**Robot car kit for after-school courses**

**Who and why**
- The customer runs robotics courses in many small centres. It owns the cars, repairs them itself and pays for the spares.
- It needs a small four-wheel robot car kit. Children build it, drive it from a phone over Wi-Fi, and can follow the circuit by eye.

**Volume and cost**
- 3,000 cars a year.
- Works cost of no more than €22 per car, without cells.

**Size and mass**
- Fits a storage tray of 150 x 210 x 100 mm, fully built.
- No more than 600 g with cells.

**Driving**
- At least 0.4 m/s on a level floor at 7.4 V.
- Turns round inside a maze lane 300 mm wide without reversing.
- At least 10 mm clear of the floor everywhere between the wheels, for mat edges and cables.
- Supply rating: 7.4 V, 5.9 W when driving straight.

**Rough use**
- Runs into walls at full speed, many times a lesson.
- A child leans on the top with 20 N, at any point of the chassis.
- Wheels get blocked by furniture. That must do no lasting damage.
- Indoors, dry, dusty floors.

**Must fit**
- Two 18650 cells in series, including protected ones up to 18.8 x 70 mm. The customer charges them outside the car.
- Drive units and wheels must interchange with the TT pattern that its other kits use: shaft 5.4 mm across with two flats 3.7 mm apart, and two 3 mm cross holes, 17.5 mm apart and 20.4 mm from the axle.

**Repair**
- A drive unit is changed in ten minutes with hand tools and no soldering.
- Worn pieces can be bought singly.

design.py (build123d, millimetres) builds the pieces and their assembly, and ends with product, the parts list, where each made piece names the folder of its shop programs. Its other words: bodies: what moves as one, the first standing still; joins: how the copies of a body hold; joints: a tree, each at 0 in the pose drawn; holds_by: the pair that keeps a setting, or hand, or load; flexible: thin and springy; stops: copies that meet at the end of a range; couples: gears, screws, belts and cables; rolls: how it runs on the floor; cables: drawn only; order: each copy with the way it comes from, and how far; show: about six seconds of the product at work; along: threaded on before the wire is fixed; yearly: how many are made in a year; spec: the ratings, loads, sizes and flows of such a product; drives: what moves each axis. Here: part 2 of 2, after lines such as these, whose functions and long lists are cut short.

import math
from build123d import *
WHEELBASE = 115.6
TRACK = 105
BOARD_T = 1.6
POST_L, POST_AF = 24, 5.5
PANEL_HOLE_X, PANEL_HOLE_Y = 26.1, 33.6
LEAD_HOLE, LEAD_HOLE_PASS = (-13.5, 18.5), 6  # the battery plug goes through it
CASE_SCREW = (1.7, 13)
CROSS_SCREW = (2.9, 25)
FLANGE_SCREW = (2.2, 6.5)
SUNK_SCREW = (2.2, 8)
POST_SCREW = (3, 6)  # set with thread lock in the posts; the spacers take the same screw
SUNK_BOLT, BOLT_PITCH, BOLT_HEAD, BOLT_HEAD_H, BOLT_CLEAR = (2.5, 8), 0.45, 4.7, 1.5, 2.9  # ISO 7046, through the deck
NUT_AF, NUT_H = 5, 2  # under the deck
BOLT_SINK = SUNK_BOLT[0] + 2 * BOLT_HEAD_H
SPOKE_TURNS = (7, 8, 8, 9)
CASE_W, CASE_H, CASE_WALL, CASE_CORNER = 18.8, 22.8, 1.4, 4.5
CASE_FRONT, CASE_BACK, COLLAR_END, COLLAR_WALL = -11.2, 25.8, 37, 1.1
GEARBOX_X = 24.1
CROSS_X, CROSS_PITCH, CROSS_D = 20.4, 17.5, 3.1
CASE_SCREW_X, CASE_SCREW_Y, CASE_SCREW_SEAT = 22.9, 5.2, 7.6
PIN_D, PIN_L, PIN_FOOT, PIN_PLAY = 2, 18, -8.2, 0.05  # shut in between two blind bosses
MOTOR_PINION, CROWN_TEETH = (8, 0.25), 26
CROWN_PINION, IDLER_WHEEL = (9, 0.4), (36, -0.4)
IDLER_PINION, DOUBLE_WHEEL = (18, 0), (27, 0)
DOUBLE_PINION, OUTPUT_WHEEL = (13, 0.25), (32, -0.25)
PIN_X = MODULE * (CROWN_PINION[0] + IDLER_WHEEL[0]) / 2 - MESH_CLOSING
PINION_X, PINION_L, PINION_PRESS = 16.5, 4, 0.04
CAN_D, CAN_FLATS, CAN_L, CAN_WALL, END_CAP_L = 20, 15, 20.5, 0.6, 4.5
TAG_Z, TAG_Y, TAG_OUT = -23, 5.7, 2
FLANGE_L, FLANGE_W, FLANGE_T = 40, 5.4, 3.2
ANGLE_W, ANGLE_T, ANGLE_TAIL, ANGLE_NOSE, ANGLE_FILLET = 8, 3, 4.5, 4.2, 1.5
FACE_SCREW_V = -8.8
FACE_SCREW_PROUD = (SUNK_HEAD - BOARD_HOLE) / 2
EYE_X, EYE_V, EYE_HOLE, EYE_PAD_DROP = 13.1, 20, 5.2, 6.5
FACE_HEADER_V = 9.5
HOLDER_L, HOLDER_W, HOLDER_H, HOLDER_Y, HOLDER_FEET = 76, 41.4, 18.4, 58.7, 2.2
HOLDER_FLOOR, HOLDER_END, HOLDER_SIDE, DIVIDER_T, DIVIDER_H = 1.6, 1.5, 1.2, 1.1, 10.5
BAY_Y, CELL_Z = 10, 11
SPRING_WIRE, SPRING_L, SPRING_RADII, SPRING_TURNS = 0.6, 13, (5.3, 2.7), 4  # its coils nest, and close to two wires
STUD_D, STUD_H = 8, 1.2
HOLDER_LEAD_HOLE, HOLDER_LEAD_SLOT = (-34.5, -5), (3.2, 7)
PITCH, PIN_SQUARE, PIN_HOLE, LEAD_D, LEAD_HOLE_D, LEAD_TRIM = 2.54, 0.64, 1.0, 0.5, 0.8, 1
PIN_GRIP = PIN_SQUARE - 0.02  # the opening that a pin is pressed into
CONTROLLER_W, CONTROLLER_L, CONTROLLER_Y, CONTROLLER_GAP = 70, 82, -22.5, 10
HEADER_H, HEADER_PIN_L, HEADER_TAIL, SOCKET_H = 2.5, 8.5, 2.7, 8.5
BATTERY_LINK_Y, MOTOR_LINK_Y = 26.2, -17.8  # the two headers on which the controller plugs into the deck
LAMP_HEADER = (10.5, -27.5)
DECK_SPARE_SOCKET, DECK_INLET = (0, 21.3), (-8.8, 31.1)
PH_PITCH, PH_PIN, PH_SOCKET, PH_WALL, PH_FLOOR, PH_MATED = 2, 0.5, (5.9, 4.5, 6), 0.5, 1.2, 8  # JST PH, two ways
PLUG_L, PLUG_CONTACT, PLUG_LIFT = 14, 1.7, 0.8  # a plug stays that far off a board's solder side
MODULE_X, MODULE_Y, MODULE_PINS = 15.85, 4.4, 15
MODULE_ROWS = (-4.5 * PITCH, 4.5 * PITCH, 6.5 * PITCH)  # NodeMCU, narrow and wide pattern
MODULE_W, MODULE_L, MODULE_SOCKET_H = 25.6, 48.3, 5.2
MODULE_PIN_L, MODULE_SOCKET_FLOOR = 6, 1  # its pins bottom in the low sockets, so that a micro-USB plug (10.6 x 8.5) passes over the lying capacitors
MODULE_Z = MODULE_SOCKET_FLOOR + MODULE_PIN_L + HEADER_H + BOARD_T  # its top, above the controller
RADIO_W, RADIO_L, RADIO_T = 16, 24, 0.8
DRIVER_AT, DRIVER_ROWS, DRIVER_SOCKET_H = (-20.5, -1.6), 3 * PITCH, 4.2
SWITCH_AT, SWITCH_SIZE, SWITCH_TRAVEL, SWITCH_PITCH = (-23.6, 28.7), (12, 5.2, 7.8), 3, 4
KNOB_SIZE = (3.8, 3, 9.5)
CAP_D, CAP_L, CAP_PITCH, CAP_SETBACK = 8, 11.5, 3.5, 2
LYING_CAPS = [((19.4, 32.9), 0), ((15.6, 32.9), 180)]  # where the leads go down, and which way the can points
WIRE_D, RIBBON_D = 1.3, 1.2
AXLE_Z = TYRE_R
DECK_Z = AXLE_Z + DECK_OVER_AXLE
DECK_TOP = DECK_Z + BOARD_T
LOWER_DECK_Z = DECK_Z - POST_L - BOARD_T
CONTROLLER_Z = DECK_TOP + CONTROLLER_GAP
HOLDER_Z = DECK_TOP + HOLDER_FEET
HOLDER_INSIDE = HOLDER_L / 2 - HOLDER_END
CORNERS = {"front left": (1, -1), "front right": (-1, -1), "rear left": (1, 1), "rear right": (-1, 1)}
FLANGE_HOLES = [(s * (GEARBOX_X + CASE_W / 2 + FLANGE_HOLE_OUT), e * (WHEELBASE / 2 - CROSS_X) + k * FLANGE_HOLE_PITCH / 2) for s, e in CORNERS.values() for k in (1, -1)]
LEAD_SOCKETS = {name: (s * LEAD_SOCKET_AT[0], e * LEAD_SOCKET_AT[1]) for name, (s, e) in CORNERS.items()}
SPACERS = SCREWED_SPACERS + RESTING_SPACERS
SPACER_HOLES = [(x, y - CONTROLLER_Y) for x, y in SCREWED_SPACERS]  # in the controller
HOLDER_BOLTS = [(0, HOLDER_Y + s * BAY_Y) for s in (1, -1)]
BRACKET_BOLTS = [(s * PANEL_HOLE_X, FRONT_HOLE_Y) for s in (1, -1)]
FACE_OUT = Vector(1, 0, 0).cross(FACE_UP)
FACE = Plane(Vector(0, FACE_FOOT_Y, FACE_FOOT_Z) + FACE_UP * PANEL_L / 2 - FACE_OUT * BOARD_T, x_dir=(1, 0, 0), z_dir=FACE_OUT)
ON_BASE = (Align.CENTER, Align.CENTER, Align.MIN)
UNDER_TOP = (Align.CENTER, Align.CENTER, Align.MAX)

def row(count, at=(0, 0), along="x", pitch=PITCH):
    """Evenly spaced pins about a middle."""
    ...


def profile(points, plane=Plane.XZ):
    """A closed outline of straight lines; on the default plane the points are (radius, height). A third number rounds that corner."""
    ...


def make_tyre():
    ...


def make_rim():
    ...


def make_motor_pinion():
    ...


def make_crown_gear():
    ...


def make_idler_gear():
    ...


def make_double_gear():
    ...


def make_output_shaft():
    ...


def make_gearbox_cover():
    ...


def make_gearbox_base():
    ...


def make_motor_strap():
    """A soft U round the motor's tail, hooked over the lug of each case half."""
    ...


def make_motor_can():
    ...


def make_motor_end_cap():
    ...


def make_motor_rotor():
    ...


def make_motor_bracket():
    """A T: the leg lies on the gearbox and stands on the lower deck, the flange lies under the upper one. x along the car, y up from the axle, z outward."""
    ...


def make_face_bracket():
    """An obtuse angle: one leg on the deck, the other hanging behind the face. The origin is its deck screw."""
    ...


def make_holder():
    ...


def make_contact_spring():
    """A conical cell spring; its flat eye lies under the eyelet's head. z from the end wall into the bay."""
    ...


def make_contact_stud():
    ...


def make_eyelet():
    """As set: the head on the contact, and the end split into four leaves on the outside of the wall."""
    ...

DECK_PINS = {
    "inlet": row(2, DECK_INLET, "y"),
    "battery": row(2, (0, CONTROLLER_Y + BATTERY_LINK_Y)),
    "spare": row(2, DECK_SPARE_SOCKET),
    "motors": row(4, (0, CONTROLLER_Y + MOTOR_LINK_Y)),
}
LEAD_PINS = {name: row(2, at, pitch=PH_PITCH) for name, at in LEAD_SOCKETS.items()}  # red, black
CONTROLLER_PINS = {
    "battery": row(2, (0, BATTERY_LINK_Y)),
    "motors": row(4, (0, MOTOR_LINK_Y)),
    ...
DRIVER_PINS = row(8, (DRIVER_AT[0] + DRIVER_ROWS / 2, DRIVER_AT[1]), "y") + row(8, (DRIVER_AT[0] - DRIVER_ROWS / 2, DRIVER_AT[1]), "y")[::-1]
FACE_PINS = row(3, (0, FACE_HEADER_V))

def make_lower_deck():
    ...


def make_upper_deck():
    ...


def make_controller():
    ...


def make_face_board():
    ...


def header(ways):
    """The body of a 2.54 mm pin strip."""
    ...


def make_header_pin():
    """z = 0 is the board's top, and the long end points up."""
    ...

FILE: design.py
def make_battery_header():
    return header(2)


def make_motor_header():
    return header(4)


def make_face_header():
    return header(3)


def make_lamp_header():
    return header(4)


def socket(ways):
    """A 2.54 mm socket strip; its contacts grip 0.64 mm square pins."""
    with BuildPart() as strip:
        Box(PITCH * ways + 0.4, PITCH - 0.04, SOCKET_H, align=ON_BASE)
        with Locations(*row(ways)):
            Cylinder(PIN_HOLE / 2 - 0.1, BOARD_T + LEAD_TRIM, align=UNDER_TOP)
            with Locations((0, 0, SOCKET_H)):
                Box(PIN_GRIP, PIN_GRIP, 6.5, align=UNDER_TOP, mode=Mode.SUBTRACT)
                Box(1.2, 1.2, 0.6, align=UNDER_TOP, mode=Mode.SUBTRACT)
    return strip.part


def make_battery_socket():
    return socket(2)


def make_motor_socket():
    return socket(4)


def make_lead_socket():
    """JST PH socket, top entry, with the slot that keys its plug"""
    length, width, height = PH_SOCKET
    with BuildPart() as shroud:
        Box(*PH_SOCKET, align=ON_BASE)
        with Locations((0, 0, PH_FLOOR)):
            Box(length - 2 * PH_WALL, width - 2 * PH_WALL, height, align=ON_BASE, mode=Mode.SUBTRACT)
            with Locations((0, width / 2)):
                Box(PH_PITCH, width, height, align=ON_BASE, mode=Mode.SUBTRACT)
        with Locations(*row(2, pitch=PH_PITCH)):
            Box(PH_PIN, PH_PIN, height - 0.8, align=ON_BASE)
            Cylinder(LEAD_HOLE_D / 2 - 0.1, BOARD_T + LEAD_TRIM, align=UNDER_TOP)
    return shroud.part


def make_motor_plug():
    """JST PH plug with its key and its two crimp contacts in one; z = 0 is the socket's foot"""
    length, width, height = PH_SOCKET
    with BuildPart() as plug:
        with BuildSketch(Plane.XY.offset(PH_FLOOR)):
            Rectangle(length - 2 * PH_WALL - 0.1, width - 2 * PH_WALL - 0.1)
            with Locations((0, width / 4)):
                Rectangle(PH_PITCH - 0.2, width / 2)
        extrude(amount=PH_MATED - PH_FLOOR)
        chamfer(plug.faces().sort_by(Axis.Z)[0].edges(), 0.3)
        with Locations((0, 0, PH_MATED)):
            Box(length - 0.1, width, 1, align=UNDER_TOP)
        with Locations(*row(2, pitch=PH_PITCH)):
            Box(PH_PIN - 0.02, PH_PIN - 0.02, height, align=ON_BASE, mode=Mode.SUBTRACT)
    return plug.part


def make_module_socket():
    with BuildPart() as strip:
        Box(PITCH - 0.04, PITCH * MODULE_PINS + 0.4, MODULE_SOCKET_H, align=ON_BASE)
        with Locations(*row(MODULE_PINS, along="y")):
            Box(1.3, 1.3, MODULE_SOCKET_H, align=ON_BASE, mode=Mode.SUBTRACT)
    return strip.part


def make_socket_contacts():
    with BuildPart() as contacts:
        with Locations(*row(MODULE_PINS, along="y")):
            Box(1.3, 1.3, MODULE_SOCKET_H - 0.2, align=ON_BASE)
            Cylinder(PIN_HOLE / 2 - 0.1, BOARD_T + LEAD_TRIM, align=UNDER_TOP)
            with Locations((0, 0, MODULE_SOCKET_FLOOR)):
                Box(PIN_GRIP, PIN_GRIP, MODULE_SOCKET_H, align=ON_BASE, mode=Mode.SUBTRACT)
    return contacts.part


MODULE_PIN_PLACES = [p for x in MODULE_ROWS[:2] for p in row(MODULE_PINS, (x, 0), "y")]
RADIO_Y = (RADIO_L - MODULE_L) / 2
MODULE_BUTTONS = row(2, (0, MODULE_L / 2 - 3), pitch=14)
BRIDGE_AT, BRIDGE_W = (-1, 14.3), 5
CHIP_BODY, CHIP_L, CHIP_H = 0.8, 1.5, 0.5  # the module's small resistors and capacitors
CHIPS = [Pos(x, y) * Rot(0, 0, 90) for x, y in row(11, (0, 9.6), pitch=1.55)] + [Pos(x, y) for x, y in row(3, (3.8, 13.9), "y", 1.6) + [(3.8, 7.5)]] + [Pos(-6.2, -17.9, RADIO_T)]


def make_module_board():
    """NodeMCU with its ESP-12 radio board, USB bridge, regulator and pin strips; z = 0 is its top, the antenna toward -y."""
    with BuildPart() as module:
        with BuildSketch():
            RectangleRounded(MODULE_W, MODULE_L, 2)
            with GridLocations(MODULE_W - 5, MODULE_L - 5, 2, 2):
                Circle(1.5, mode=Mode.SUBTRACT)
        extrude(amount=-BOARD_T)
        with Locations(*[(x, y, -BOARD_T) for x, y in MODULE_PIN_PLACES]):
            Box(PITCH - 0.04, PITCH - 0.3, HEADER_H, align=UNDER_TOP)
        with Locations(*MODULE_PIN_PLACES):
            Box(PIN_SQUARE, PIN_SQUARE, BOARD_T + HEADER_H, align=UNDER_TOP, mode=Mode.SUBTRACT)
        for (x, y), size in (((0, RADIO_Y), (RADIO_W, RADIO_L, RADIO_T)), ((-1.5, 4.5), (3.5, 6.5, 1.6)), (BRIDGE_AT, (BRIDGE_W, BRIDGE_W, 0.9)), ((-7.5, 6), (2.9, 1.3, 1)), ((-7.5, 13), (2.9, 1.3, 1)), ((7.5, 14.5), (1.4, 2.7, 1))):
            with Locations((x, y)):
                Box(*size, align=ON_BASE)
        with Locations(*CHIPS):
            Box(CHIP_BODY, CHIP_BODY, CHIP_H, align=ON_BASE)
        with Locations((0, 0, 1.5)), Locations(*MODULE_BUTTONS):
            Cylinder(0.9, 0.6, align=ON_BASE)
        with Locations(*MODULE_BUTTONS):
            Cylinder(0.9, 1.5, align=ON_BASE)
    return module.part


def make_module_metal():
    """Radio shield, micro-USB B socket, button frames, solder ends and pins."""
    with BuildPart() as metal:
        with BuildSketch(Plane.XY.offset(RADIO_T)):
            with Locations((0, RADIO_Y + 3.2)):
                RectangleRounded(12, 15, 0.5)
        extrude(amount=2.4)
        with BuildSketch(Plane.XZ.offset(-MODULE_L / 2 - 0.6)):
            with Locations((0, 1.35)):
                RectangleRounded(7.5, 2.7, 0.7)
                RectangleRounded(6.9, 1.9, 0.5, mode=Mode.SUBTRACT)
        extrude(amount=5.4)
        with Locations(*[(x, y, 2.7) for x, y in row(2, (0, MODULE_L / 2 - 1.6), pitch=4.2)]):  # latch windows
            Box(0.7, 1.2, 1, mode=Mode.SUBTRACT)
        with Locations(*CHIPS), Locations(*row(2, pitch=(CHIP_L + CHIP_BODY) / 2)):
            Box((CHIP_L - CHIP_BODY) / 2, CHIP_BODY, CHIP_H, align=ON_BASE)
        with Locations(BRIDGE_AT), PolarLocations(BRIDGE_W / 2 + 0.2, 4), Locations(*row(7, along="y", pitch=0.5)):
            Box(0.4, 0.25, 0.3, align=ON_BASE)
        with BuildSketch():
            with Locations(*MODULE_BUTTONS):
                Rectangle(3, 4)
                Circle(0.9, mode=Mode.SUBTRACT)
            with Locations(*row(3, (1.4, 4.5), "y", 2.3)):
                Rectangle(2.3, 0.8)
            with Locations((-4.4, 4.5)):
                Rectangle(2.3, 3)
        extrude(amount=1.3)
        with Locations(*MODULE_PIN_PLACES):
            Box(PIN_SQUARE, PIN_SQUARE, MODULE_Z - MODULE_SOCKET_FLOOR, align=UNDER_TOP)
            Cone(0.9, 0.3, 1.3, align=ON_BASE)
    return metal.part


def make_module_antenna():
    """The meander antenna and the radio board's edge pads."""
    front, path = -MODULE_L / 2 + 1, []
    for k in range(7):
        x = 6.5 - 1.6 * k
        path += [(x, front + (4.4 if k % 2 == 0 else 0) + (1.4 if k == 0 else 0)), (x, front + (0 if k % 2 == 0 else 4.4))]
    path += [(-7, front)]
    with BuildPart() as copper:
        with BuildSketch(Plane.XY.offset(RADIO_T)):
            for (x0, y0), (x1, y1) in zip(path, path[1:]):
                with Locations(((x0 + x1) / 2, (y0 + y1) / 2)):
                    Rectangle(abs(x1 - x0) + 0.6, abs(y1 - y0) + 0.6)
            with Locations((0, RADIO_Y + 3.4)), GridLocations(RADIO_W - 1.4, 2, 2, 8):
                Rectangle(1.4, 1.1)
            with Locations(*row(6, (0, RADIO_Y + RADIO_L / 2 - 0.5), pitch=2)):
                Rectangle(1.1, 1)
        extrude(amount=0.1)
    return copper.part


def make_module_capacitor():
    with BuildPart() as tantalum:
        with Locations((6, 4.5)):
            Box(2.8, 3.5, 1.9, align=ON_BASE)
    return tantalum.part


DRIVER_LEGS = [(x - DRIVER_AT[0], y - DRIVER_AT[1]) for x, y in DRIVER_PINS]


def make_driver_socket():
    with BuildPart() as dip:
        Box(DRIVER_ROWS + PITCH, 8 * PITCH, DRIVER_SOCKET_H, align=ON_BASE)
        with Locations((0, 0, DRIVER_SOCKET_H)):
            Box(4, 8 * PITCH, 1.2, align=UNDER_TOP, mode=Mode.SUBTRACT)
            with Locations(*DRIVER_LEGS):
                Box(0.28, 0.48, 3.2, align=UNDER_TOP, mode=Mode.SUBTRACT)
        with Locations((0, -4 * PITCH)):  # notch at pin 1
            Cylinder(1.2, DRIVER_SOCKET_H, align=ON_BASE, mode=Mode.SUBTRACT)
        with Locations(*DRIVER_LEGS):
            Cylinder(LEAD_HOLE_D / 2 - 0.1, BOARD_T + LEAD_TRIM, align=UNDER_TOP)
    return dip.part


def make_driver():
    """L293D in a DIP-16 case; z = 0 is the socket's top."""
    with BuildPart() as chip:
        with BuildSketch(Plane.XY.offset(1.8)):
            Rectangle(6.4, 19.4)
        extrude(amount=1.6, both=True, taper=6)
        with Locations((0, -9.7, 3.4)):
            Cylinder(0.9, 1.2, mode=Mode.SUBTRACT)
    return chip.part


def make_driver_legs():
    with BuildPart() as legs:
        with Locations(*DRIVER_LEGS):
            Box(0.3, 0.5, 3, align=UNDER_TOP)
            Box(0.3, 1.4, 1.95, align=ON_BASE)
        with Locations(*[(math.copysign(DRIVER_ROWS / 4 + 1.6, x), y, 1.8) for x, y in DRIVER_LEGS]):
            Box(DRIVER_ROWS / 2 - 3.2, 1.4, 0.3)
    return legs.part


def make_switch_case():
    with BuildPart() as case:
        Box(*SWITCH_SIZE, align=ON_BASE)
        fillet(case.edges().filter_by(Axis.Y).group_by(Axis.Z)[-1], 0.6)
        with Locations((0, 0, SWITCH_SIZE[2])):
            Box(KNOB_SIZE[0] + SWITCH_TRAVEL, KNOB_SIZE[1] + 0.1, 1, align=UNDER_TOP, mode=Mode.SUBTRACT)
            with Locations((0, 0, -1)):
                Box(KNOB_SIZE[0] + 2 * SWITCH_TRAVEL + 1, KNOB_SIZE[1] + 1.1, 3.1, align=UNDER_TOP, mode=Mode.SUBTRACT)
        with Locations(*row(3, pitch=SWITCH_PITCH)):
            Cylinder(PIN_HOLE / 2 - 0.1, BOARD_T + LEAD_TRIM, align=UNDER_TOP)
    return case.part


def make_switch_knob():
    with BuildPart() as knob:
        with Locations((0, 0, SWITCH_SIZE[2] - 1.05)):
            Box(KNOB_SIZE[0], KNOB_SIZE[1], KNOB_SIZE[2] + 1.05, align=ON_BASE)
            Box(KNOB_SIZE[0] + SWITCH_TRAVEL + 0.6, KNOB_SIZE[1] + 1, 3, align=UNDER_TOP)
    return knob.part


def make_capacitor_sleeve():
    """A radial 470 uF capacitor lying along +x from its leads."""
    with BuildPart() as sleeve:
        with Locations(Plane.YZ.offset(CAP_SETBACK)), Locations((0, CAP_D / 2)):
            Cylinder(CAP_D / 2, CAP_L, align=ON_BASE)
        fillet(sleeve.edges().filter_by(GeomType.CIRCLE), 0.6)
        with Locations((CAP_SETBACK + 2, 0, CAP_D / 2)):
            Torus(CAP_D / 2 + 0.4, 0.7, rotation=(0, 90, 0), mode=Mode.SUBTRACT)
        with Locations(Plane.YZ.offset(CAP_SETBACK + CAP_L)), Locations((0, CAP_D / 2)):
            Hole(CAP_D / 2 - 1.2, 0.5)
    return sleeve.part


def make_capacitor_metal():
    """Its vented top and its two bent leads."""
    with BuildPart() as metal:
        with Locations(Plane.YZ.offset(CAP_SETBACK + CAP_L - 0.5)), Locations((0, CAP_D / 2)):
            Cylinder(CAP_D / 2 - 1.2, 0.4, align=ON_BASE)
            with Locations((0, 0, 0.4)), PolarLocations(0, 2, 45, 180):
                Box(CAP_D - 3, 0.2, 0.3, mode=Mode.SUBTRACT)
        for _, y in row(2, along="y", pitch=CAP_PITCH):
            with BuildLine() as lead:
                FilletPolyline((0, y, -BOARD_T - LEAD_TRIM), (0, y, CAP_D / 2), (CAP_SETBACK, y, CAP_D / 2), radius=1)
            with BuildSketch(Plane(lead.line @ 0, z_dir=lead.line % 0)):
                Circle(LEAD_D / 2 + 0.05)
            sweep()
    return metal.part


def make_eye_lens():
    """A 5 mm LED, pushed through the face from behind; z = 0 is the face's back."""
    with BuildPart() as lens:
        Cylinder(2.9, 1, align=UNDER_TOP)
        Cylinder(2.5, 7.6, align=ON_BASE)
        fillet(lens.edges().sort_by(Axis.Z)[-1], 2.45)
    return lens.part


def make_eye_legs():
    """Its legs loop behind the face and come back through it."""
    with BuildPart() as legs:
        for x, _ in row(2):
            with BuildLine() as leg:
                FilletPolyline((x, 0, -1), (x, 0, -7), (x, -EYE_PAD_DROP, -7), (x, -EYE_PAD_DROP, BOARD_T + 0.2), radius=3)
            with BuildSketch(Plane(leg.line @ 0, z_dir=leg.line % 0)):
                Circle(LEAD_D / 2 + 0.05)
            sweep()
    return legs.part


def housing(ways):
    """A 2.54 mm push-on housing; z = 0 is its mouth."""
    with BuildPart() as plug:
        Box(PITCH * ways - 0.04, PITCH - 0.04, PLUG_L, align=ON_BASE)
        with Locations(*row(ways)):
            Box(PIN_HOLE, PIN_HOLE, PLUG_L, align=ON_BASE, mode=Mode.SUBTRACT)
            with Locations((0, 0, 0.8)):
                Box(PLUG_CONTACT, PLUG_CONTACT, PLUG_L, align=ON_BASE, mode=Mode.SUBTRACT)
            with Locations((0, -PITCH / 2, 7.5)):  # latch window
                Box(1.4, 1, 3, mode=Mode.SUBTRACT)
    return plug.part


def make_plug_contact():
    """The crimp contact in each way, which grips a 0.64 mm square pin"""
    with BuildPart() as contact:
        with Locations((0, 0, 0.8)):
            Box(PLUG_CONTACT, PLUG_CONTACT, PLUG_L - 1, align=ON_BASE)
            Box(PIN_GRIP, PIN_GRIP, 6.7, align=ON_BASE, mode=Mode.SUBTRACT)
    return contact.part


def make_ribbon_plug():
    return housing(1)


def make_battery_plug():
    """It covers the inlet's pins, which are ahead of the fuse"""
    return housing(2)


# ================================================================ Fasteners
def cross_recess(size, top):
    with BuildPart(mode=Mode.PRIVATE) as recess:
        with Locations((0, 0, top)):
            with PolarLocations(0, 2, 0, 180):
                Box(size, size / 4.5, size / 2, align=UNDER_TOP)
            Cone(size / 6, size / 2, size / 2, align=UNDER_TOP, mode=Mode.INTERSECT)
    return recess.part


def pan_screw(d, length, head, height, point, tip):
    recess = cross_recess(d, height)
    with BuildPart() as screw:
        revolve(profile([(0, -length), (tip / 2, -length), (d / 2, point - length), (d / 2, 0), (head / 2, 0), (head / 2, height), (0, height)]), Axis.Z)
        fillet(screw.edges().filter_by(GeomType.CIRCLE).sort_by(Axis.Z)[-1], 0.5 * height)
        add(recess, mode=Mode.SUBTRACT)
    return screw.part


def tapping_screw(d, length):
    return pan_screw(d, length, 1.9 * d, 0.83 * d, 0.8 * d, 0.2 * d)


def make_case_screw():
    return tapping_screw(*CASE_SCREW)


def make_cross_screw():
    return tapping_screw(*CROSS_SCREW)


def make_flange_screw():
    return tapping_screw(*FLANGE_SCREW)


def make_post_screw():
    return pan_screw(*POST_SCREW, 5.6, 2.4, 0.36, 2.3)


def make_sunk_screw():
    d, length = SUNK_SCREW
    recess = cross_recess(1.2 * d, 0)
    with BuildPart() as screw:
        revolve(profile([(0, -length), (0.1, -length), (d / 2, 1.2 * d - length), (d / 2, -d / 2), (d, 0), (0, 0)]), Axis.Z)
        add(recess, mode=Mode.SUBTRACT)
    return screw.part


def make_sunk_bolt():
    """z = 0 is the top of its head."""
    d, length = SUNK_BOLT
    recess = cross_recess(1.15 * d, 0)
    with BuildPart() as bolt:
        revolve(profile([(0, -length), (d / 2 - 0.25, -length), (d / 2, 0.25 - length), (d / 2, -BOLT_HEAD_H), (BOLT_HEAD / 2, (BOLT_HEAD - BOLT_SINK) / 2), (BOLT_HEAD / 2, 0), (0, 0)]), Axis.Z)
        add(recess, mode=Mode.SUBTRACT)
    return bolt.part


def tapped_hexagon(across_flats, thread, length):
    with BuildPart() as hexagon:
        with BuildSketch():
            RegularPolygon(across_flats / 2, 6, major_radius=False)
            Circle(thread / 2, mode=Mode.SUBTRACT)
        extrude(amount=length)
    return hexagon.part


def make_nut():
    return tapped_hexagon(NUT_AF, SUNK_BOLT[0], NUT_H)


def make_post():
    return tapped_hexagon(POST_AF, POST_SCREW[0], POST_L)


def make_spacer():
    return tapped_hexagon(POST_AF, POST_SCREW[0], CONTROLLER_GAP)


def make_gear_pin():
    with BuildPart() as pin:
        Cylinder(PIN_D / 2, PIN_L, align=ON_BASE)
        chamfer(pin.edges().filter_by(GeomType.CIRCLE), 0.2)
    return pin.part


# ================================================================ Places
GEARBOXES = [Plane((s * GEARBOX_X, e * WHEELBASE / 2, AXLE_Z), x_dir=(0, -e, 0), z_dir=(s, 0, 0)) for s, e in CORNERS.values()]
BOXES = [plane.location for plane in GEARBOXES]
MOTORS = [box * Plane((CASE_BACK, 0, 0), x_dir=(0, -1, 0), z_dir=(-1, 0, 0)).location for box in BOXES]
AXLES = [box * Rot(0, 0, turns * 360 / OUTPUT_WHEEL[0]) for box, turns in zip(BOXES, SPOKE_TURNS)]
WHEELS = [axle * Pos(0, 0, TRACK / 2 - GEARBOX_X) for axle in AXLES]
BRACKETS = [Plane((s * (GEARBOX_X + CASE_W / 2), e * (WHEELBASE / 2 - CROSS_X), AXLE_Z), x_dir=(0, s, 0), z_dir=(s, 0, 0)).location for s, e in CORNERS.values()]
UPSIDE_DOWN = Rot(180, 0, 0)
ON_DECK = Pos(0, 0, DECK_TOP)
ON_CONTROLLER = Pos(0, CONTROLLER_Y, CONTROLLER_Z + BOARD_T)
HEADERS = {  # place, ways, board, and the turn of the pins: most have their long ends through the board
    "Battery header-1": (ON_DECK * Pos(*DECK_INLET) * Rot(0, 0, 90), 2, "Upper deck-1", UPSIDE_DOWN),
    "Battery header-2": (ON_CONTROLLER * Pos(0, BATTERY_LINK_Y), 2, "Controller-1", UPSIDE_DOWN),
    "Motor header-1": (ON_CONTROLLER * Pos(0, MOTOR_LINK_Y), 4, "Controller-1", UPSIDE_DOWN),
    "Lamp header-1": (ON_CONTROLLER * Pos(*LAMP_HEADER), 4, "Controller-1", Rot()),
    "Face header-1": (FACE.location * Pos(0, FACE_HEADER_V, BOARD_T), 3, "Face board-1", UPSIDE_DOWN),
}
HEADER_PINS = [(name, place * Pos(*at) * turn) for name, (place, ways, _, turn) in HEADERS.items() for at in row(ways)]
MODULE_PLACE = ON_CONTROLLER * Pos(MODULE_X, MODULE_Y, MODULE_Z)
DRIVER_PLACE = ON_CONTROLLER * Pos(*DRIVER_AT, DRIVER_SOCKET_H)
CAP_PLACES = [ON_CONTROLLER * Pos(*at) * Rot(0, 0, turn) for at, turn in LYING_CAPS]
EYE_PLACES = [FACE.location * Pos(s * EYE_X, EYE_V) for s in (1, -1)]
LAMP_PLUGS = [ON_CONTROLLER * Pos(x, y, HEADER_H) for x, y in CONTROLLER_PINS["lamps"][1:]]
FACE_PLUGS = [FACE.location * Pos(x, y, -PLUG_LIFT) * UPSIDE_DOWN for x, y in FACE_PINS]
BATTERY_PLUG = Pos(*DECK_INLET, DECK_Z - PLUG_LIFT) * Rot(0, 0, 90) * UPSIDE_DOWN
LEAD_SOCKET_PLACES = [Pos(*at, DECK_Z) * UPSIDE_DOWN for at in LEAD_SOCKETS.values()]
SPRING_PLACES, STUD_PLACES = ([Plane((s * HOLDER_INSIDE, HOLDER_Y + bay * s * BAY_Y, HOLDER_Z + CELL_Z), x_dir=(0, 0, 1), z_dir=(-s, 0, 0)).location for s in (1, -1)] for bay in (-1, 1))

if __name__ == "__main__":
    tyre, rim, base, cover, strap = make_tyre(), make_rim(), make_gearbox_base(), make_gearbox_cover(), make_motor_strap()
    pinion, crown, idler, double, shaft, pin = make_motor_pinion(), make_crown_gear(), make_idler_gear(), make_double_gear(), make_output_shaft(), make_gear_pin()
    can, end_cap, rotor, motor_bracket, face_bracket = make_motor_can(), make_motor_end_cap(), make_motor_rotor(), make_motor_bracket(), make_face_bracket()
    case_screw, cross_screw, flange_screw, sunk_screw, post_screw, post = make_case_screw(), make_cross_screw(), make_flange_screw(), make_sunk_screw(), make_post_screw(), make_post()
    spring, stud, eyelet, plug, plug_contact = make_contact_spring(), make_contact_stud(), make_eyelet(), make_ribbon_plug(), make_plug_contact()
    battery_header, header_pin, battery_socket, module_socket, contacts = make_battery_header(), make_header_pin(), make_battery_socket(), make_module_socket(), make_socket_contacts()
    sleeve, cap_metal, lens, eye_legs = make_capacitor_sleeve(), make_capacitor_metal(), make_eye_lens(), make_eye_legs()
    sunk_bolt, nut, spacer, lead_socket, motor_plug = make_sunk_bolt(), make_nut(), make_spacer(), make_lead_socket(), make_motor_plug()
    assembly = Compound(children=[
        Pos(0, 0, DECK_Z) * make_upper_deck(),  # Upper deck-1

        Pos(0, 0, LOWER_DECK_Z) * make_lower_deck(),  # Lower deck-1
        *[Pos(0, e * PANEL_HOLE_Y, DECK_Z - POST_L) * post for e in (-1, 1)],  # Post
        *[Pos(0, e * PANEL_HOLE_Y, z) * turn * post_screw for z, turn in ((DECK_TOP, Rot()), (LOWER_DECK_Z, UPSIDE_DOWN)) for e in (-1, 1)],  # Post screw
        *[ON_DECK * Pos(*at) * spacer for at in SPACERS],  # Spacer
        *[Pos(*at, DECK_Z) * UPSIDE_DOWN * post_screw for at in SPACERS],  # Spacer screw
        *[ON_CONTROLLER * Pos(*at) * post_screw for at in SPACER_HOLES],  # Spacer screw
        *[place * tyre for place in WHEELS],  # Tyre
        *[place * rim for place in WHEELS],  # Rim
        *[place * shaft for place in AXLES],  # Output shaft
        *[box * base for box in BOXES],  # Gearbox base
        *[box * cover for box in BOXES],  # Gearbox cover
        *[box * strap for box in BOXES],  # Motor strap
        *[box * idler for box in BOXES],  # Idler gear
        *[box * Pos(PIN_X, 0) * double for box in BOXES],  # Double gear
        *[box * Pos(PIN_X, 0) * crown for box in BOXES],  # Crown gear
        *[box * Pos(PIN_X, 0, PIN_FOOT) * pin for box in BOXES],  # Gear pin
        *[place * Pos(0, 0, CASE_BACK - PINION_X - PINION_L) * pinion for place in MOTORS],  # Motor pinion
        *[place * can for place in MOTORS],  # Motor can
        *[place * end_cap for place in MOTORS],  # Motor end cap
        *[place * rotor for place in MOTORS],  # Motor rotor
        *[box * Pos(CASE_SCREW_X, s * CASE_SCREW_Y, CASE_SCREW_SEAT) * case_screw for box in BOXES for s in (1, -1)],  # Case screw
        *[place * motor_bracket for place in BRACKETS],  # Motor bracket
        *[box * Pos(CROSS_X, s * CROSS_PITCH / 2, -CASE_W / 2) * UPSIDE_DOWN * cross_screw for box in BOXES for s in (1, -1)],  # Cross screw
        *[Pos(x, y, DECK_Z - FLANGE_T) * UPSIDE_DOWN * flange_screw for x, y in FLANGE_HOLES],  # Flange screw
        Pos(0, HOLDER_Y, HOLDER_Z) * make_holder(),  # Cell holder-1
        *[Pos(*at, HOLDER_Z + HOLDER_FLOOR) * sunk_bolt for at in HOLDER_BOLTS],  # Holder screw
        *[Pos(*at, DECK_Z - NUT_H) * nut for at in HOLDER_BOLTS + BRACKET_BOLTS],  # Nut
        *[place * spring for place in SPRING_PLACES],  # Contact spring
        *[place * stud for place in STUD_PLACES],  # Contact stud
        *[place * eyelet for place in SPRING_PLACES + STUD_PLACES],  # Eyelet
        *[HEADERS[f"Battery header-{k}"][0] * battery_header for k in (1, 2)],  # Battery header
        *[place * header_pin for _, place in HEADER_PINS],  # Header pin
        *[ON_DECK * Pos(*at) * battery_socket for at in ((0, CONTROLLER_Y + BATTERY_LINK_Y), DECK_SPARE_SOCKET)],  # Battery socket
        ON_DECK * Pos(0, CONTROLLER_Y + MOTOR_LINK_Y) * make_motor_socket(),  # Motor socket-1
        BATTERY_PLUG * make_battery_plug(),  # Battery plug-1
        *[BATTERY_PLUG * Pos(*at) * plug_contact for at in row(2)],  # Battery plug contact
        *[place * lead_socket for place in LEAD_SOCKET_PLACES],  # Lead socket
        *[place * motor_plug for place in LEAD_SOCKET_PLACES],  # Motor plug
        Pos(0, CONTROLLER_Y, CONTROLLER_Z) * make_controller(),  # Controller-1
        HEADERS["Motor header-1"][0] * make_motor_header(),  # Motor header-1
        HEADERS["Lamp header-1"][0] * make_lamp_header(),  # Lamp header-1
        *[ON_CONTROLLER * Pos(MODULE_X + x, MODULE_Y) * module_socket for x in MODULE_ROWS],  # Module socket
        *[ON_CONTROLLER * Pos(MODULE_X + x, MODULE_Y) * contacts for x in MODULE_ROWS],  # Socket contacts
        MODULE_PLACE * make_module_board(),  # Wi-Fi module-1
        MODULE_PLACE * make_module_metal(),  # Module metal-1
        MODULE_PLACE * make_module_antenna(),  # Module antenna-1
        MODULE_PLACE * make_module_capacitor(),  # Module capacitor-1
        ON_CONTROLLER * Pos(*DRIVER_AT) * make_driver_socket(),  # Driver socket-1
        DRIVER_PLACE * make_driver(),  # Motor driver-1
        DRIVER_PLACE * make_driver_legs(),  # Driver legs-1
        ON_CONTROLLER * Pos(*SWITCH_AT) * make_switch_case(),  # Power switch-1
        ON_CONTROLLER * Pos(SWITCH_AT[0] - SWITCH_TRAVEL / 2, SWITCH_AT[1]) * make_switch_knob(),  # Switch knob-1
        *[place * sleeve for place in CAP_PLACES],  # Capacitor
        *[place * cap_metal for place in CAP_PLACES],  # Capacitor metal
        *[ON_DECK * Pos(*at) * face_bracket for at in BRACKET_BOLTS],  # Face bracket
        *[ON_DECK * Pos(*at, ANGLE_T) * sunk_bolt for at in BRACKET_BOLTS],  # Bracket screw
        FACE.location * make_face_board(),  # Face board-1
        *[FACE.location * Pos(s * PANEL_HOLE_X, FACE_SCREW_V, BOARD_T + FACE_SCREW_PROUD) * sunk_screw for s in (1, -1)],  # Face screw
        HEADERS["Face header-1"][0] * make_face_header(),  # Face header-1
        *[place * lens for place in EYE_PLACES],  # Eye LED
        *[place * eye_legs for place in EYE_PLACES],  # Eye legs
        *[place * plug for place in LAMP_PLUGS + FACE_PLUGS],  # Ribbon plug
        *[place * plug_contact for place in LAMP_PLUGS + FACE_PLUGS],  # Plug contact
    ])


# ================================================================ Product
def copy(name, *numbers):
    return [f"{name}-{k}" for k in numbers]


def put(copies, way, travel):
    return {"put": copies, "from": list(way), "travel": travel}


def spot(place, *point):
    return list((place * Pos(*point)).position)


def wire(d, finish, *points):
    """A lead on the chassis through (point, direction) pairs."""
    return {"d": d, "finish": finish, "through": [["chassis", list(at), list(way)] for at, way in points]}


UP, DOWN = (0, 0, 1), (0, 0, -1)
YELLOW, WHITE, NATURAL, BLACK = "#f5c400 plastic", "#f6f4ee plastic", "#d9d9d4 plastic", "#151517 plastic"
RED_LEAD, BLACK_LEAD, RIBBON_COLOURS = "#d4201c plastic", BLACK, ("#f2f2f0 plastic", "#9a9a9c plastic", "#8a4a78 plastic")
STRIP = "breakaway pin header, 2.54 mm, 3 A"
PLUG = "single-way crimp housing with contact, 2.54 mm"
BATTERY_HOUSING = "two-way crimp housing with contacts, 2.54 mm, 3 A"
MOTOR = "brushed DC motor size 130, 3-6 V, 7.5 ohm winding, 120 mA free, 0.8 A stalled, 11500 rpm, knurled shaft"
WIFI = "NodeMCU ESP8266 Wi-Fi module, 30 pins"
SWITCH = "slide switch SPDT 2 A, 9 mm knob, with detent"
bodies, joints, couples, drives, joins, motor_steps, motor_leads = {"chassis": []}, [], [], [], [], [], []
for k, ((corner, (side, end)), plane, box, motor) in enumerate(zip(CORNERS.items(), GEARBOXES, BOXES, MOTORS), 1):
    out, tail, pair = plane.z_dir, plane.x_dir, (2 * k - 1, 2 * k)
    train = [  # body, its copies, a point on its axis, the axis
        (f"{corner} wheel", [f"Output shaft-{k}", f"Rim-{k}", f"Tyre-{k}"], 0, out),
        (f"{corner} double gear", [f"Double gear-{k}"], PIN_X, out),
        (f"{corner} idler", [f"Idler gear-{k}"], 0, out),
        (f"{corner} crown", [f"Crown gear-{k}"], PIN_X, out),
        (f"{corner} rotor", [f"Motor pinion-{k}", f"Motor rotor-{k}"], CASE_BACK, tail),
    ]
    ratios = (-OUTPUT_WHEEL[0] / DOUBLE_PINION[0], -DOUBLE_WHEEL[0] / IDLER_PINION[0], -IDLER_WHEEL[0] / CROWN_PINION[0], CROWN_TEETH / MOTOR_PINION[0])
    for body, copies, x, axis in train:
        bodies[body] = copies
        joints.append({"name": body, "type": "hinge", "on": "chassis", "moves": body, "at": spot(box, x, 0, 0), "axis": list(axis)})
    for slow, fast, ratio in zip(train, train[1:], ratios):
        couples.append({"follows": fast[0], "drive": slow[0], "ratio": ratio, "between": [fast[1][0], slow[1][0]]})
    # peak is the stall torque at 6 V (4.2 mN m an ampere x 0.68 A x 48 x 0.6 for the gears); rated, a quarter of it, takes 0.29 A
    drives.append({"joint": f"{corner} wheel", "by": [f"Motor can-{k}", f"Motor rotor-{k}"], "rated": 0.02, "peak": 0.08, "speed": 1440, "brake": False})
    joins += [[f"Tyre-{k}", f"Rim-{k}", "press"], [f"Rim-{k}", f"Output shaft-{k}", "press"], [f"Motor pinion-{k}", f"Motor rotor-{k}", "press"],
              [f"Motor strap-{k}", f"Gearbox base-{k}", "snap"], [f"Motor strap-{k}", f"Gearbox cover-{k}", "snap"]]
    motor_steps += [
        {"group": f"{corner} motor", "steps": [{"put": [f"Motor can-{k}", f"Motor end cap-{k}", f"Motor rotor-{k}"]}, put([f"Motor pinion-{k}"], -tail, 10)]},
        {"group": f"{corner} drive", "steps": [
            {"put": [f"Gearbox base-{k}"]}, put([f"Gear pin-{k}"], out, 20), put([f"Crown gear-{k}"], out, 20), put([f"Idler gear-{k}"], out, 20), put([f"@{corner} motor"], out, 25),
            put([f"Double gear-{k}"], out, 20), put([f"Output shaft-{k}"], out, 35), put([f"Gearbox cover-{k}"], out, 25), put(copy("Case screw", *pair), out, 20),
            put([f"Motor strap-{k}"], tail, 30), put([f"Motor bracket-{k}"], out, 15), put(copy("Cross screw", *pair), -out, 30)]},
        {"group": f"{corner} road wheel", "steps": [{"put": [f"Rim-{k}"]}, put([f"Tyre-{k}"], out, 30)]},
    ]
    # each lead is soldered to its tag before the motor goes in, and lies in a loop of slack
    for s, pin_at, colour in zip((1, -1), LEAD_PINS[corner], (RED_LEAD, BLACK_LEAD)):
        tag = spot(motor, -s * TAG_Y, -CAN_FLATS / 2 - TAG_OUT + 0.3, TAG_Z)
        turn_z, low_z = (34, 30.5) if tag[2] > AXLE_Z else (26.5, 27)
        motor_leads.append(wire(WIRE_D, colour, (tag, (-0.3 * side, -end, -0.4 if tag[2] > AXLE_Z else 0)), ((side * 9.1, end * 2.5, turn_z), (-side, 0, -0.6 if tag[2] > AXLE_Z else 0)),
                                ((side * 4, end * 7.7, low_z), (0, end, 0)), ((*pin_at, DECK_Z - PH_MATED), UP)))

HOLDER_FRONT, LEAD_X, LEAD_Y = HOLDER_Y - HOLDER_W / 2, HOLDER_LEAD_HOLE[0], HOLDER_Y + HOLDER_LEAD_HOLE[1]
battery_leads = [  # their bare ends are riveted under the contacts
    wire(WIRE_D, colour, *start, ((LEAD_X + s * 0.7, LEAD_Y - 0.5, HOLDER_Z + 0.8), (0, -0.9, -1)), ((LEAD_X + s * 0.7, LEAD_Y - 6, DECK_TOP + 1), (0, -1, 0)), ((LEAD_X + 1.5 + s * 0.7, HOLDER_FRONT, DECK_TOP + 1.1), (0.3, -1, 0)),
         ((-21 + s * 0.5, 26 + s * 0.55, DECK_TOP + 5), (1, -1, 0)), ((LEAD_HOLE[0] + s * 0.55, LEAD_HOLE[1] + 0.7 + s * 0.5, DECK_Z + BOARD_T / 2), (0.25, -0.1, -1)),
         ((-11.8 + s * 0.8, 19.6, AXLE_Z - 2), (0.1, 0.1, -1)), ((-10.2 + s * 0.8, 25 + s * 0.7, AXLE_Z - 8.4 - s * 0.7), (0.3, 1, 0)), ((*pin, DECK_Z - PLUG_LIFT - PLUG_L), UP))
    for s, colour, pin, start in (
        (-1, RED_LEAD, DECK_PINS["inlet"][0], [(spot(STUD_PLACES[1], -2.4, -3.2, 0.7), (0.05, 0.9, -1))]),
        (1, BLACK_LEAD, DECK_PINS["inlet"][1], [(spot(SPRING_PLACES[1], 0, 4.2, 0.8), (0, -1, -0.2)), ((-HOLDER_INSIDE + 0.85, HOLDER_Y, HOLDER_Z + 8), (0.1, -1, -1))]))]
series_link = wire(SPRING_WIRE, "nickel", (spot(SPRING_PLACES[0], 0, 4.2, 0.5), (0, 1, 0)), (spot(STUD_PLACES[0], 0, -STUD_D / 2, 0.5), (0, 1, 0)))
ribbon = [
    wire(RIBBON_D, colour, (spot(top, 0, 0, PLUG_L), UP), ((2 + 1.1 * s, -60 - 0.7 * s, 79.5), (-0.7, -1, -0.2)), ((-8 + 1.25 * s, -76, 64), (-0.2, -0.15, -1)),
         ((-11 + 1.25 * s, -69, 52.5), (-0.05, 1, -0.25)), ((-5.5 + 1.8 * s, -59.5 - 1.3 * s, 52 - 0.3 * s), (1, 0, 0.1)), (spot(low, 0, 0, PLUG_L), FACE_OUT))
    for s, colour, top, low in zip((-1, 0, 1), RIBBON_COLOURS, LAMP_PLUGS, FACE_PLUGS)]

PINS_OF = {header: [f"Header pin-{k}" for k, (name, _) in enumerate(HEADER_PINS, 1) if name == header] for header in HEADERS}
CONTACTS = copy("Contact spring", 1, 2) + copy("Contact stud", 1, 2)
DECK_SOCKETS = ["Battery socket-1", "Battery socket-2", "Motor socket-1"]
joins += [[part, "Controller-1", "solder"] for part in ["Driver socket-1", "Power switch-1"] + copy("Socket contacts", 1, 2, 3) + copy("Capacitor metal", 1, 2)]
joins += [[part, "Upper deck-1", "solder"] for part in DECK_SOCKETS + copy("Lead socket", 1, 2, 3, 4)]
joins += [[part, "Face board-1", "solder"] for part in copy("Eye legs", 1, 2)]
joins += [["Driver legs-1", "Driver socket-1", "press"]]
joins += [[part, strip, "press"] for name, strip in (("Battery header-2", "Battery socket-1"), ("Motor header-1", "Motor socket-1")) for part in PINS_OF[name]]
joins += [[part, other, how] for name, (_, _, pcb, _) in HEADERS.items() for part in PINS_OF[name] for other, how in ((name, "press"), (pcb, "solder"))]
joins += [[f"Motor plug-{k}", f"Lead socket-{k}", "press"] for k in (1, 2, 3, 4)]
joins += [[f"Battery plug contact-{k}", part, "press"] for k, part in enumerate(PINS_OF["Battery header-1"], 1)]
joins += [["Module metal-1", strip, "press"] for strip in copy("Socket contacts", 1, 2)]
joins += [[part, "Wi-Fi module-1", "solder"] for part in ("Module metal-1", "Module antenna-1", "Module capacitor-1")]
joins += [[f"Plug contact-{k}", part, "press"] for k, part in enumerate(PINS_OF["Lamp header-1"][1:] + PINS_OF["Face header-1"], 1)]
joins += [[f"Socket contacts-{k}", f"Module socket-{k}", "press"] for k in (1, 2, 3)]
joins += [[f"Eyelet-{k}", part, "stake"] for k, contact in enumerate(CONTACTS, 1) for part in ("Cell holder-1", contact)]


def made(folder, material, finish):
    return {"folder": folder, "material": material, "finish": finish}


def bought(name, material, finish, grams, **more):
    return {"bought": name, "material": material, "finish": finish, "grams": grams, **more}


product = {
    "name": "Microbot 4WD Wi-Fi robot car",
    "yearly": 3000,
    "pieces": {
        "Upper deck": made("upper_deck", "FR4", "green"),
        "Lower deck": made("lower_deck", "FR4", "green"),
        "Controller": made("controller", "FR4", "green"),
        "Face board": made("face_board", "FR4", "green"),
        "Tyre": made("tyre", "rubber NR", "black rubber"),
        "Rim": made("rim", "ABS", YELLOW),
        "Gearbox base": made("gearbox_base", "ABS", NATURAL),
        "Gearbox cover": made("gearbox_cover", "ABS", NATURAL),
        "Motor strap": {**made("motor_strap", "LDPE", "#e4e4de plastic"), "flexible": True},
        "Motor pinion": made("motor_pinion", "acetal (POM)", WHITE),
        "Crown gear": made("crown_gear", "acetal (POM)", WHITE),
        "Idler gear": made("idler_gear", "acetal (POM)", WHITE),
        "Double gear": made("double_gear", "acetal (POM)", WHITE),
        "Output shaft": made("output_shaft", "acetal (POM)", WHITE),
        "Motor bracket": made("motor_bracket", "ABS", YELLOW),
        "Face bracket": made("face_bracket", "PC", YELLOW),
        "Cell holder": made("cell_holder", "ABS", BLACK),
        "Motor can": bought(MOTOR, "steel", "zinc steel", 10),
        "Motor end cap": bought(MOTOR, "PA6", "#e4e4de plastic", 1.5),
        "Motor rotor": bought(MOTOR, "steel", "copper", 5.5),
        "Gear pin": {"bought": f"ISO2338 {PIN_D}x{PIN_L}"},
        "Case screw": {"bought": "TAPPING %gx%g" % CASE_SCREW},
        "Cross screw": {"bought": "TAPPING %gx%g" % CROSS_SCREW},
        "Flange screw": {"bought": "TAPPING %gx%g" % FLANGE_SCREW},
        "Face screw": {"bought": "WOOD %gx%g" % SUNK_SCREW, "finish": "nickel"},
        **{name: bought("countersunk screw M%g x %g, cross recess, ISO 7046" % SUNK_BOLT, "steel", "zinc steel", 0.35,
                        threads=[{"male": True, "d": SUNK_BOLT[0], "pitch": BOLT_PITCH, "from": [0, 0, -BOLT_HEAD_H], "to": [0, 0, -SUNK_BOLT[1]]}]) for name in ("Holder screw", "Bracket screw")},
        "Nut": {"bought": "ISO4032 M%g" % SUNK_BOLT[0]},
        **{name: {"bought": "ISO7045 M%gx%g" % POST_SCREW} for name in ("Post screw", "Spacer screw")},
        "Spacer": bought(f"nylon hexagon spacer M3 x {CONTROLLER_GAP}, tapped through", "PA6", BLACK, 0.25, threads=[{"male": False, "d": 3, "pitch": 0.5, "from": [0, 0, 0], "to": [0, 0, CONTROLLER_GAP]}]),
        "Post": bought(f"hexagon spacer M3 x {POST_L}, tapped through", "brass", "brass", 3.8, threads=[{"male": False, "d": 3, "pitch": 0.5, "from": [0, 0, 0], "to": [0, 0, POST_L]}]),
        "Contact spring": bought("conical battery contact spring for 18650 cells", "spring steel", "nickel", 0.4),
        "Contact stud": bought("battery contact washer, 8 mm", "steel", "nickel", 0.3),
        "Eyelet": bought("tubular rivet 3 x 3.5", "brass", "brass", 0.15, set=True),
        **{name[:-2]: bought(STRIP, "PBT", BLACK, round(0.03 * ways, 2)) for name, (_, ways, _, _) in HEADERS.items()},
        "Header pin": bought(STRIP, "brass", "tin", 0.04),
        "Battery socket": bought("socket strip 1 x 2, 2.54 mm, 3 A", "PBT", BLACK, 0.2),
        "Motor socket": bought("socket strip 1 x 4, 2.54 mm, 3 A", "PBT", BLACK, 0.4),
        "Battery plug": bought(BATTERY_HOUSING, "PBT", BLACK, 0.14),
        "Battery plug contact": bought(BATTERY_HOUSING, "phosphor bronze", "tin", 0.08),
        "Lead socket": bought("JST PH socket B2B-PH-K, two ways, keyed, 2 A", "PA6", WHITE, 0.15),
        "Motor plug": bought("JST PH plug PHR-2 with crimp contacts, keyed, 2 A", "PA6", WHITE, 0.15),
        "Module socket": bought("low socket strip 1 x 15, 2.54 mm", "PBT", BLACK, 0.5),
        "Socket contacts": bought("low socket strip 1 x 15, 2.54 mm", "phosphor bronze", "tin", 0.5),
        "Wi-Fi module": bought(WIFI, "FR4", "#1b1b1f plastic", 5.5),
        "Module metal": bought(WIFI, "nickel silver", "nickel", 2.5),
        "Module antenna": bought(WIFI, "copper", "gold", 0.05),
        "Module capacitor": bought(WIFI, "epoxy", "#e8a33a plastic", 0.05),
        "Driver socket": bought("DIP-16 socket", "PBT", BLACK, 0.8),
        "Motor driver": bought("L293D dual H-bridge, 600 mA, 1.2 A peak", "epoxy", "#202022 plastic", 0.8),
        "Driver legs": bought("L293D dual H-bridge, 600 mA, 1.2 A peak", "copper", "tin", 0.2),
        "Power switch": bought(SWITCH, "steel", "nickel", 1.2),
        "Switch knob": bought(SWITCH, "acetal (POM)", BLACK, 0.3),
        "Capacitor": bought("electrolytic capacitor 470 uF 16 V, 8 x 11.5", "aluminium", "#1c2a8c plastic", 0.8),
        "Capacitor metal": bought("electrolytic capacitor 470 uF 16 V, 8 x 11.5", "aluminium", "aluminium", 0.1),
        "Eye LED": bought("red LED, 5 mm, 20 mA, long legs", "epoxy", "#e01818 plastic", 0.2),
        "Eye legs": bought("red LED, 5 mm, 20 mA, long legs", "steel", "tin", 0.1),
        "Ribbon plug": bought(PLUG, "PBT", BLACK, 0.07),
        "Plug contact": bought(PLUG, "phosphor bronze", "tin", 0.08),
    },
    "bodies": {**bodies, "switch": ["Switch knob-1"]},
    "joins": joins,
    "joints": joints + [{"name": "power", "type": "slide", "on": "chassis", "moves": "switch", "at": spot(ON_CONTROLLER, *SWITCH_AT, SWITCH_SIZE[2]), "axis": [1, 0, 0], "range": [0, SWITCH_TRAVEL],
                         "holds_by": ["Switch knob-1", "Power switch-1"]}],
    "stops": [{"joint": "power", "at": at, "between": ["Switch knob-1", "Power switch-1"]} for at in (0, SWITCH_TRAVEL)],
    "couples": couples,
    "drives": drives,
    "rolls": {"along": [0, -1, 0], "wheels": [[f"{corner} wheel", f"Tyre-{k}"] for k, corner in enumerate(CORNERS, 1)]},
    # Rails. Battery: two protected 18650 cells in series, which the user fits, 7.4 to 8.4 V, 0.8 A running; red and black leads from the holder to a plug on the deck's inlet header,
    #   then through a 1.5 A resettable fuse, a P-channel FET that blocks reversed cells, and the two-way socket to the controller's slide switch, which is the only stop and cuts the motors, the module and the lamps.
    #   The controller's two spare supply headers lie on this rail with the same pin-out, so a lead may go on either.
    # Switched rail: 7.4 V to both supply pins of the L293D (0.6 A a bridge, 1.2 A peak); through three diodes, 5.2 V at 0.1 A, to the Wi-Fi module (4.3 V while all motors start: its 3.3 V holds 3.2).
    # 3.3 V: from the module's regulator, 25 mA, for the indicators, the button and the eyes.
    # Motors: bridge 1 feeds both right motors and bridge 2 both left ones, through the four-way socket, a resettable fuse for each side (holds 0.5 A, trips at 1 A), and a keyed plug and two leads each.
    #   A bridge carries 0.35 A going straight and 0.63 A in a turn on the spot. At a start or a stall, full cells drive 1.1 A through it, against 3.75 ohms of windings, its own 3.2 V and the fuse,
    #   which then opens; both sides together take 2 A through the switch. That is 0.05 N m at a wheel, whose tyre slips at 0.03.
    # There are no brakes, encoders or sensors.
    "cables": battery_leads + [series_link] + motor_leads + ribbon,
    "order": motor_steps + [
        {"group": "holder", "steps": [{"put": ["Cell holder-1"]}] + [
            step for k, (contact, s) in enumerate(zip(CONTACTS, (-1, 1, -1, 1)), 1) for step in (put([contact], (s, 0, 0), 15), put([f"Eyelet-{k}"], (s, 0, 0), 18))]},
        {"group": "controller", "steps": [
            {"put": ["Controller-1"]}, put(["Driver socket-1"], UP, 15), *[put([name] + PINS_OF[name], UP, 15) for name in ("Battery header-2", "Motor header-1", "Lamp header-1")],
            *[put([f"Module socket-{k}", f"Socket contacts-{k}"], UP, 15) for k in (1, 2, 3)], *[put([f"Capacitor-{k}", f"Capacitor metal-{k}"], UP, 15) for k in (1, 2)],
            put(["Power switch-1", "Switch knob-1"], UP, 15), put(["Motor driver-1", "Driver legs-1"], UP, 15)]},
        {"group": "face", "steps": [{"put": ["Face board-1"]}, put(["Face header-1"] + PINS_OF["Face header-1"], FACE_OUT, 15), *[put([f"Eye LED-{k}", f"Eye legs-{k}"], -FACE_OUT, 15) for k in (1, 2)],
                                    *[put([f"Ribbon plug-{k}", f"Plug contact-{k}"], -FACE_OUT, 15) for k in (4, 5, 6)]]},
        {"put": ["Upper deck-1"]}, put(DECK_SOCKETS, UP, 15), put(["Battery header-1"] + PINS_OF["Battery header-1"], UP, 15), put(copy("Lead socket", 1, 2, 3, 4), DOWN, 15),
        put(copy("Spacer", 1, 2, 3, 4), UP, 15), put(copy("Spacer screw", 1, 2, 3, 4), DOWN, 15),
        put(["@holder"], UP, 25), put(copy("Holder screw", 1, 2), UP, 30), put(copy("Face bracket", 1, 2), UP, 15), put(copy("Bracket screw", 1, 2), UP, 15), put(copy("Nut", 1, 2, 3, 4), DOWN, 15),
        *[put([f"@{corner} drive"], DOWN, 30) for corner in CORNERS], put(copy("Flange screw", *range(1, 9)), DOWN, 30),
        put(copy("Motor plug", 1, 2, 3, 4), DOWN, 15), put(["Battery plug-1"] + copy("Battery plug contact", 1, 2), DOWN, 15),
        put(copy("Post", 1, 2), DOWN, 30), put(copy("Post screw", 1, 2), UP, 15), put(["Lower deck-1"], DOWN, 15), put(copy("Post screw", 3, 4), DOWN, 15),
        put(["@controller"], UP, 25), put(copy("Spacer screw", 5, 6), UP, 20), put(["Wi-Fi module-1", "Module metal-1", "Module antenna-1", "Module capacitor-1"], UP, 15),
        put(["@face"], FACE_OUT, 30), put(copy("Face screw", 1, 2), FACE_OUT, 15),
        *[put([f"Ribbon plug-{k}", f"Plug contact-{k}"], UP, 15) for k in (1, 2, 3)],
        *[put([f"@{corner} road wheel"], (side, 0, 0), 30) for corner, (side, _) in CORNERS.items()],
    ],
    "show": [{"move": {"power": SWITCH_TRAVEL}, "seconds": 0.6}, {"light": True, "seconds": 0.4}, {"move": {"roll": 300}, "seconds": 2.5}, {"move": {"roll": 0}, "seconds": 2.5}],
    "spec": {"size": [130, 190, 90], "grams": 390, "volts": 7.4, "watts": 5.9},
}
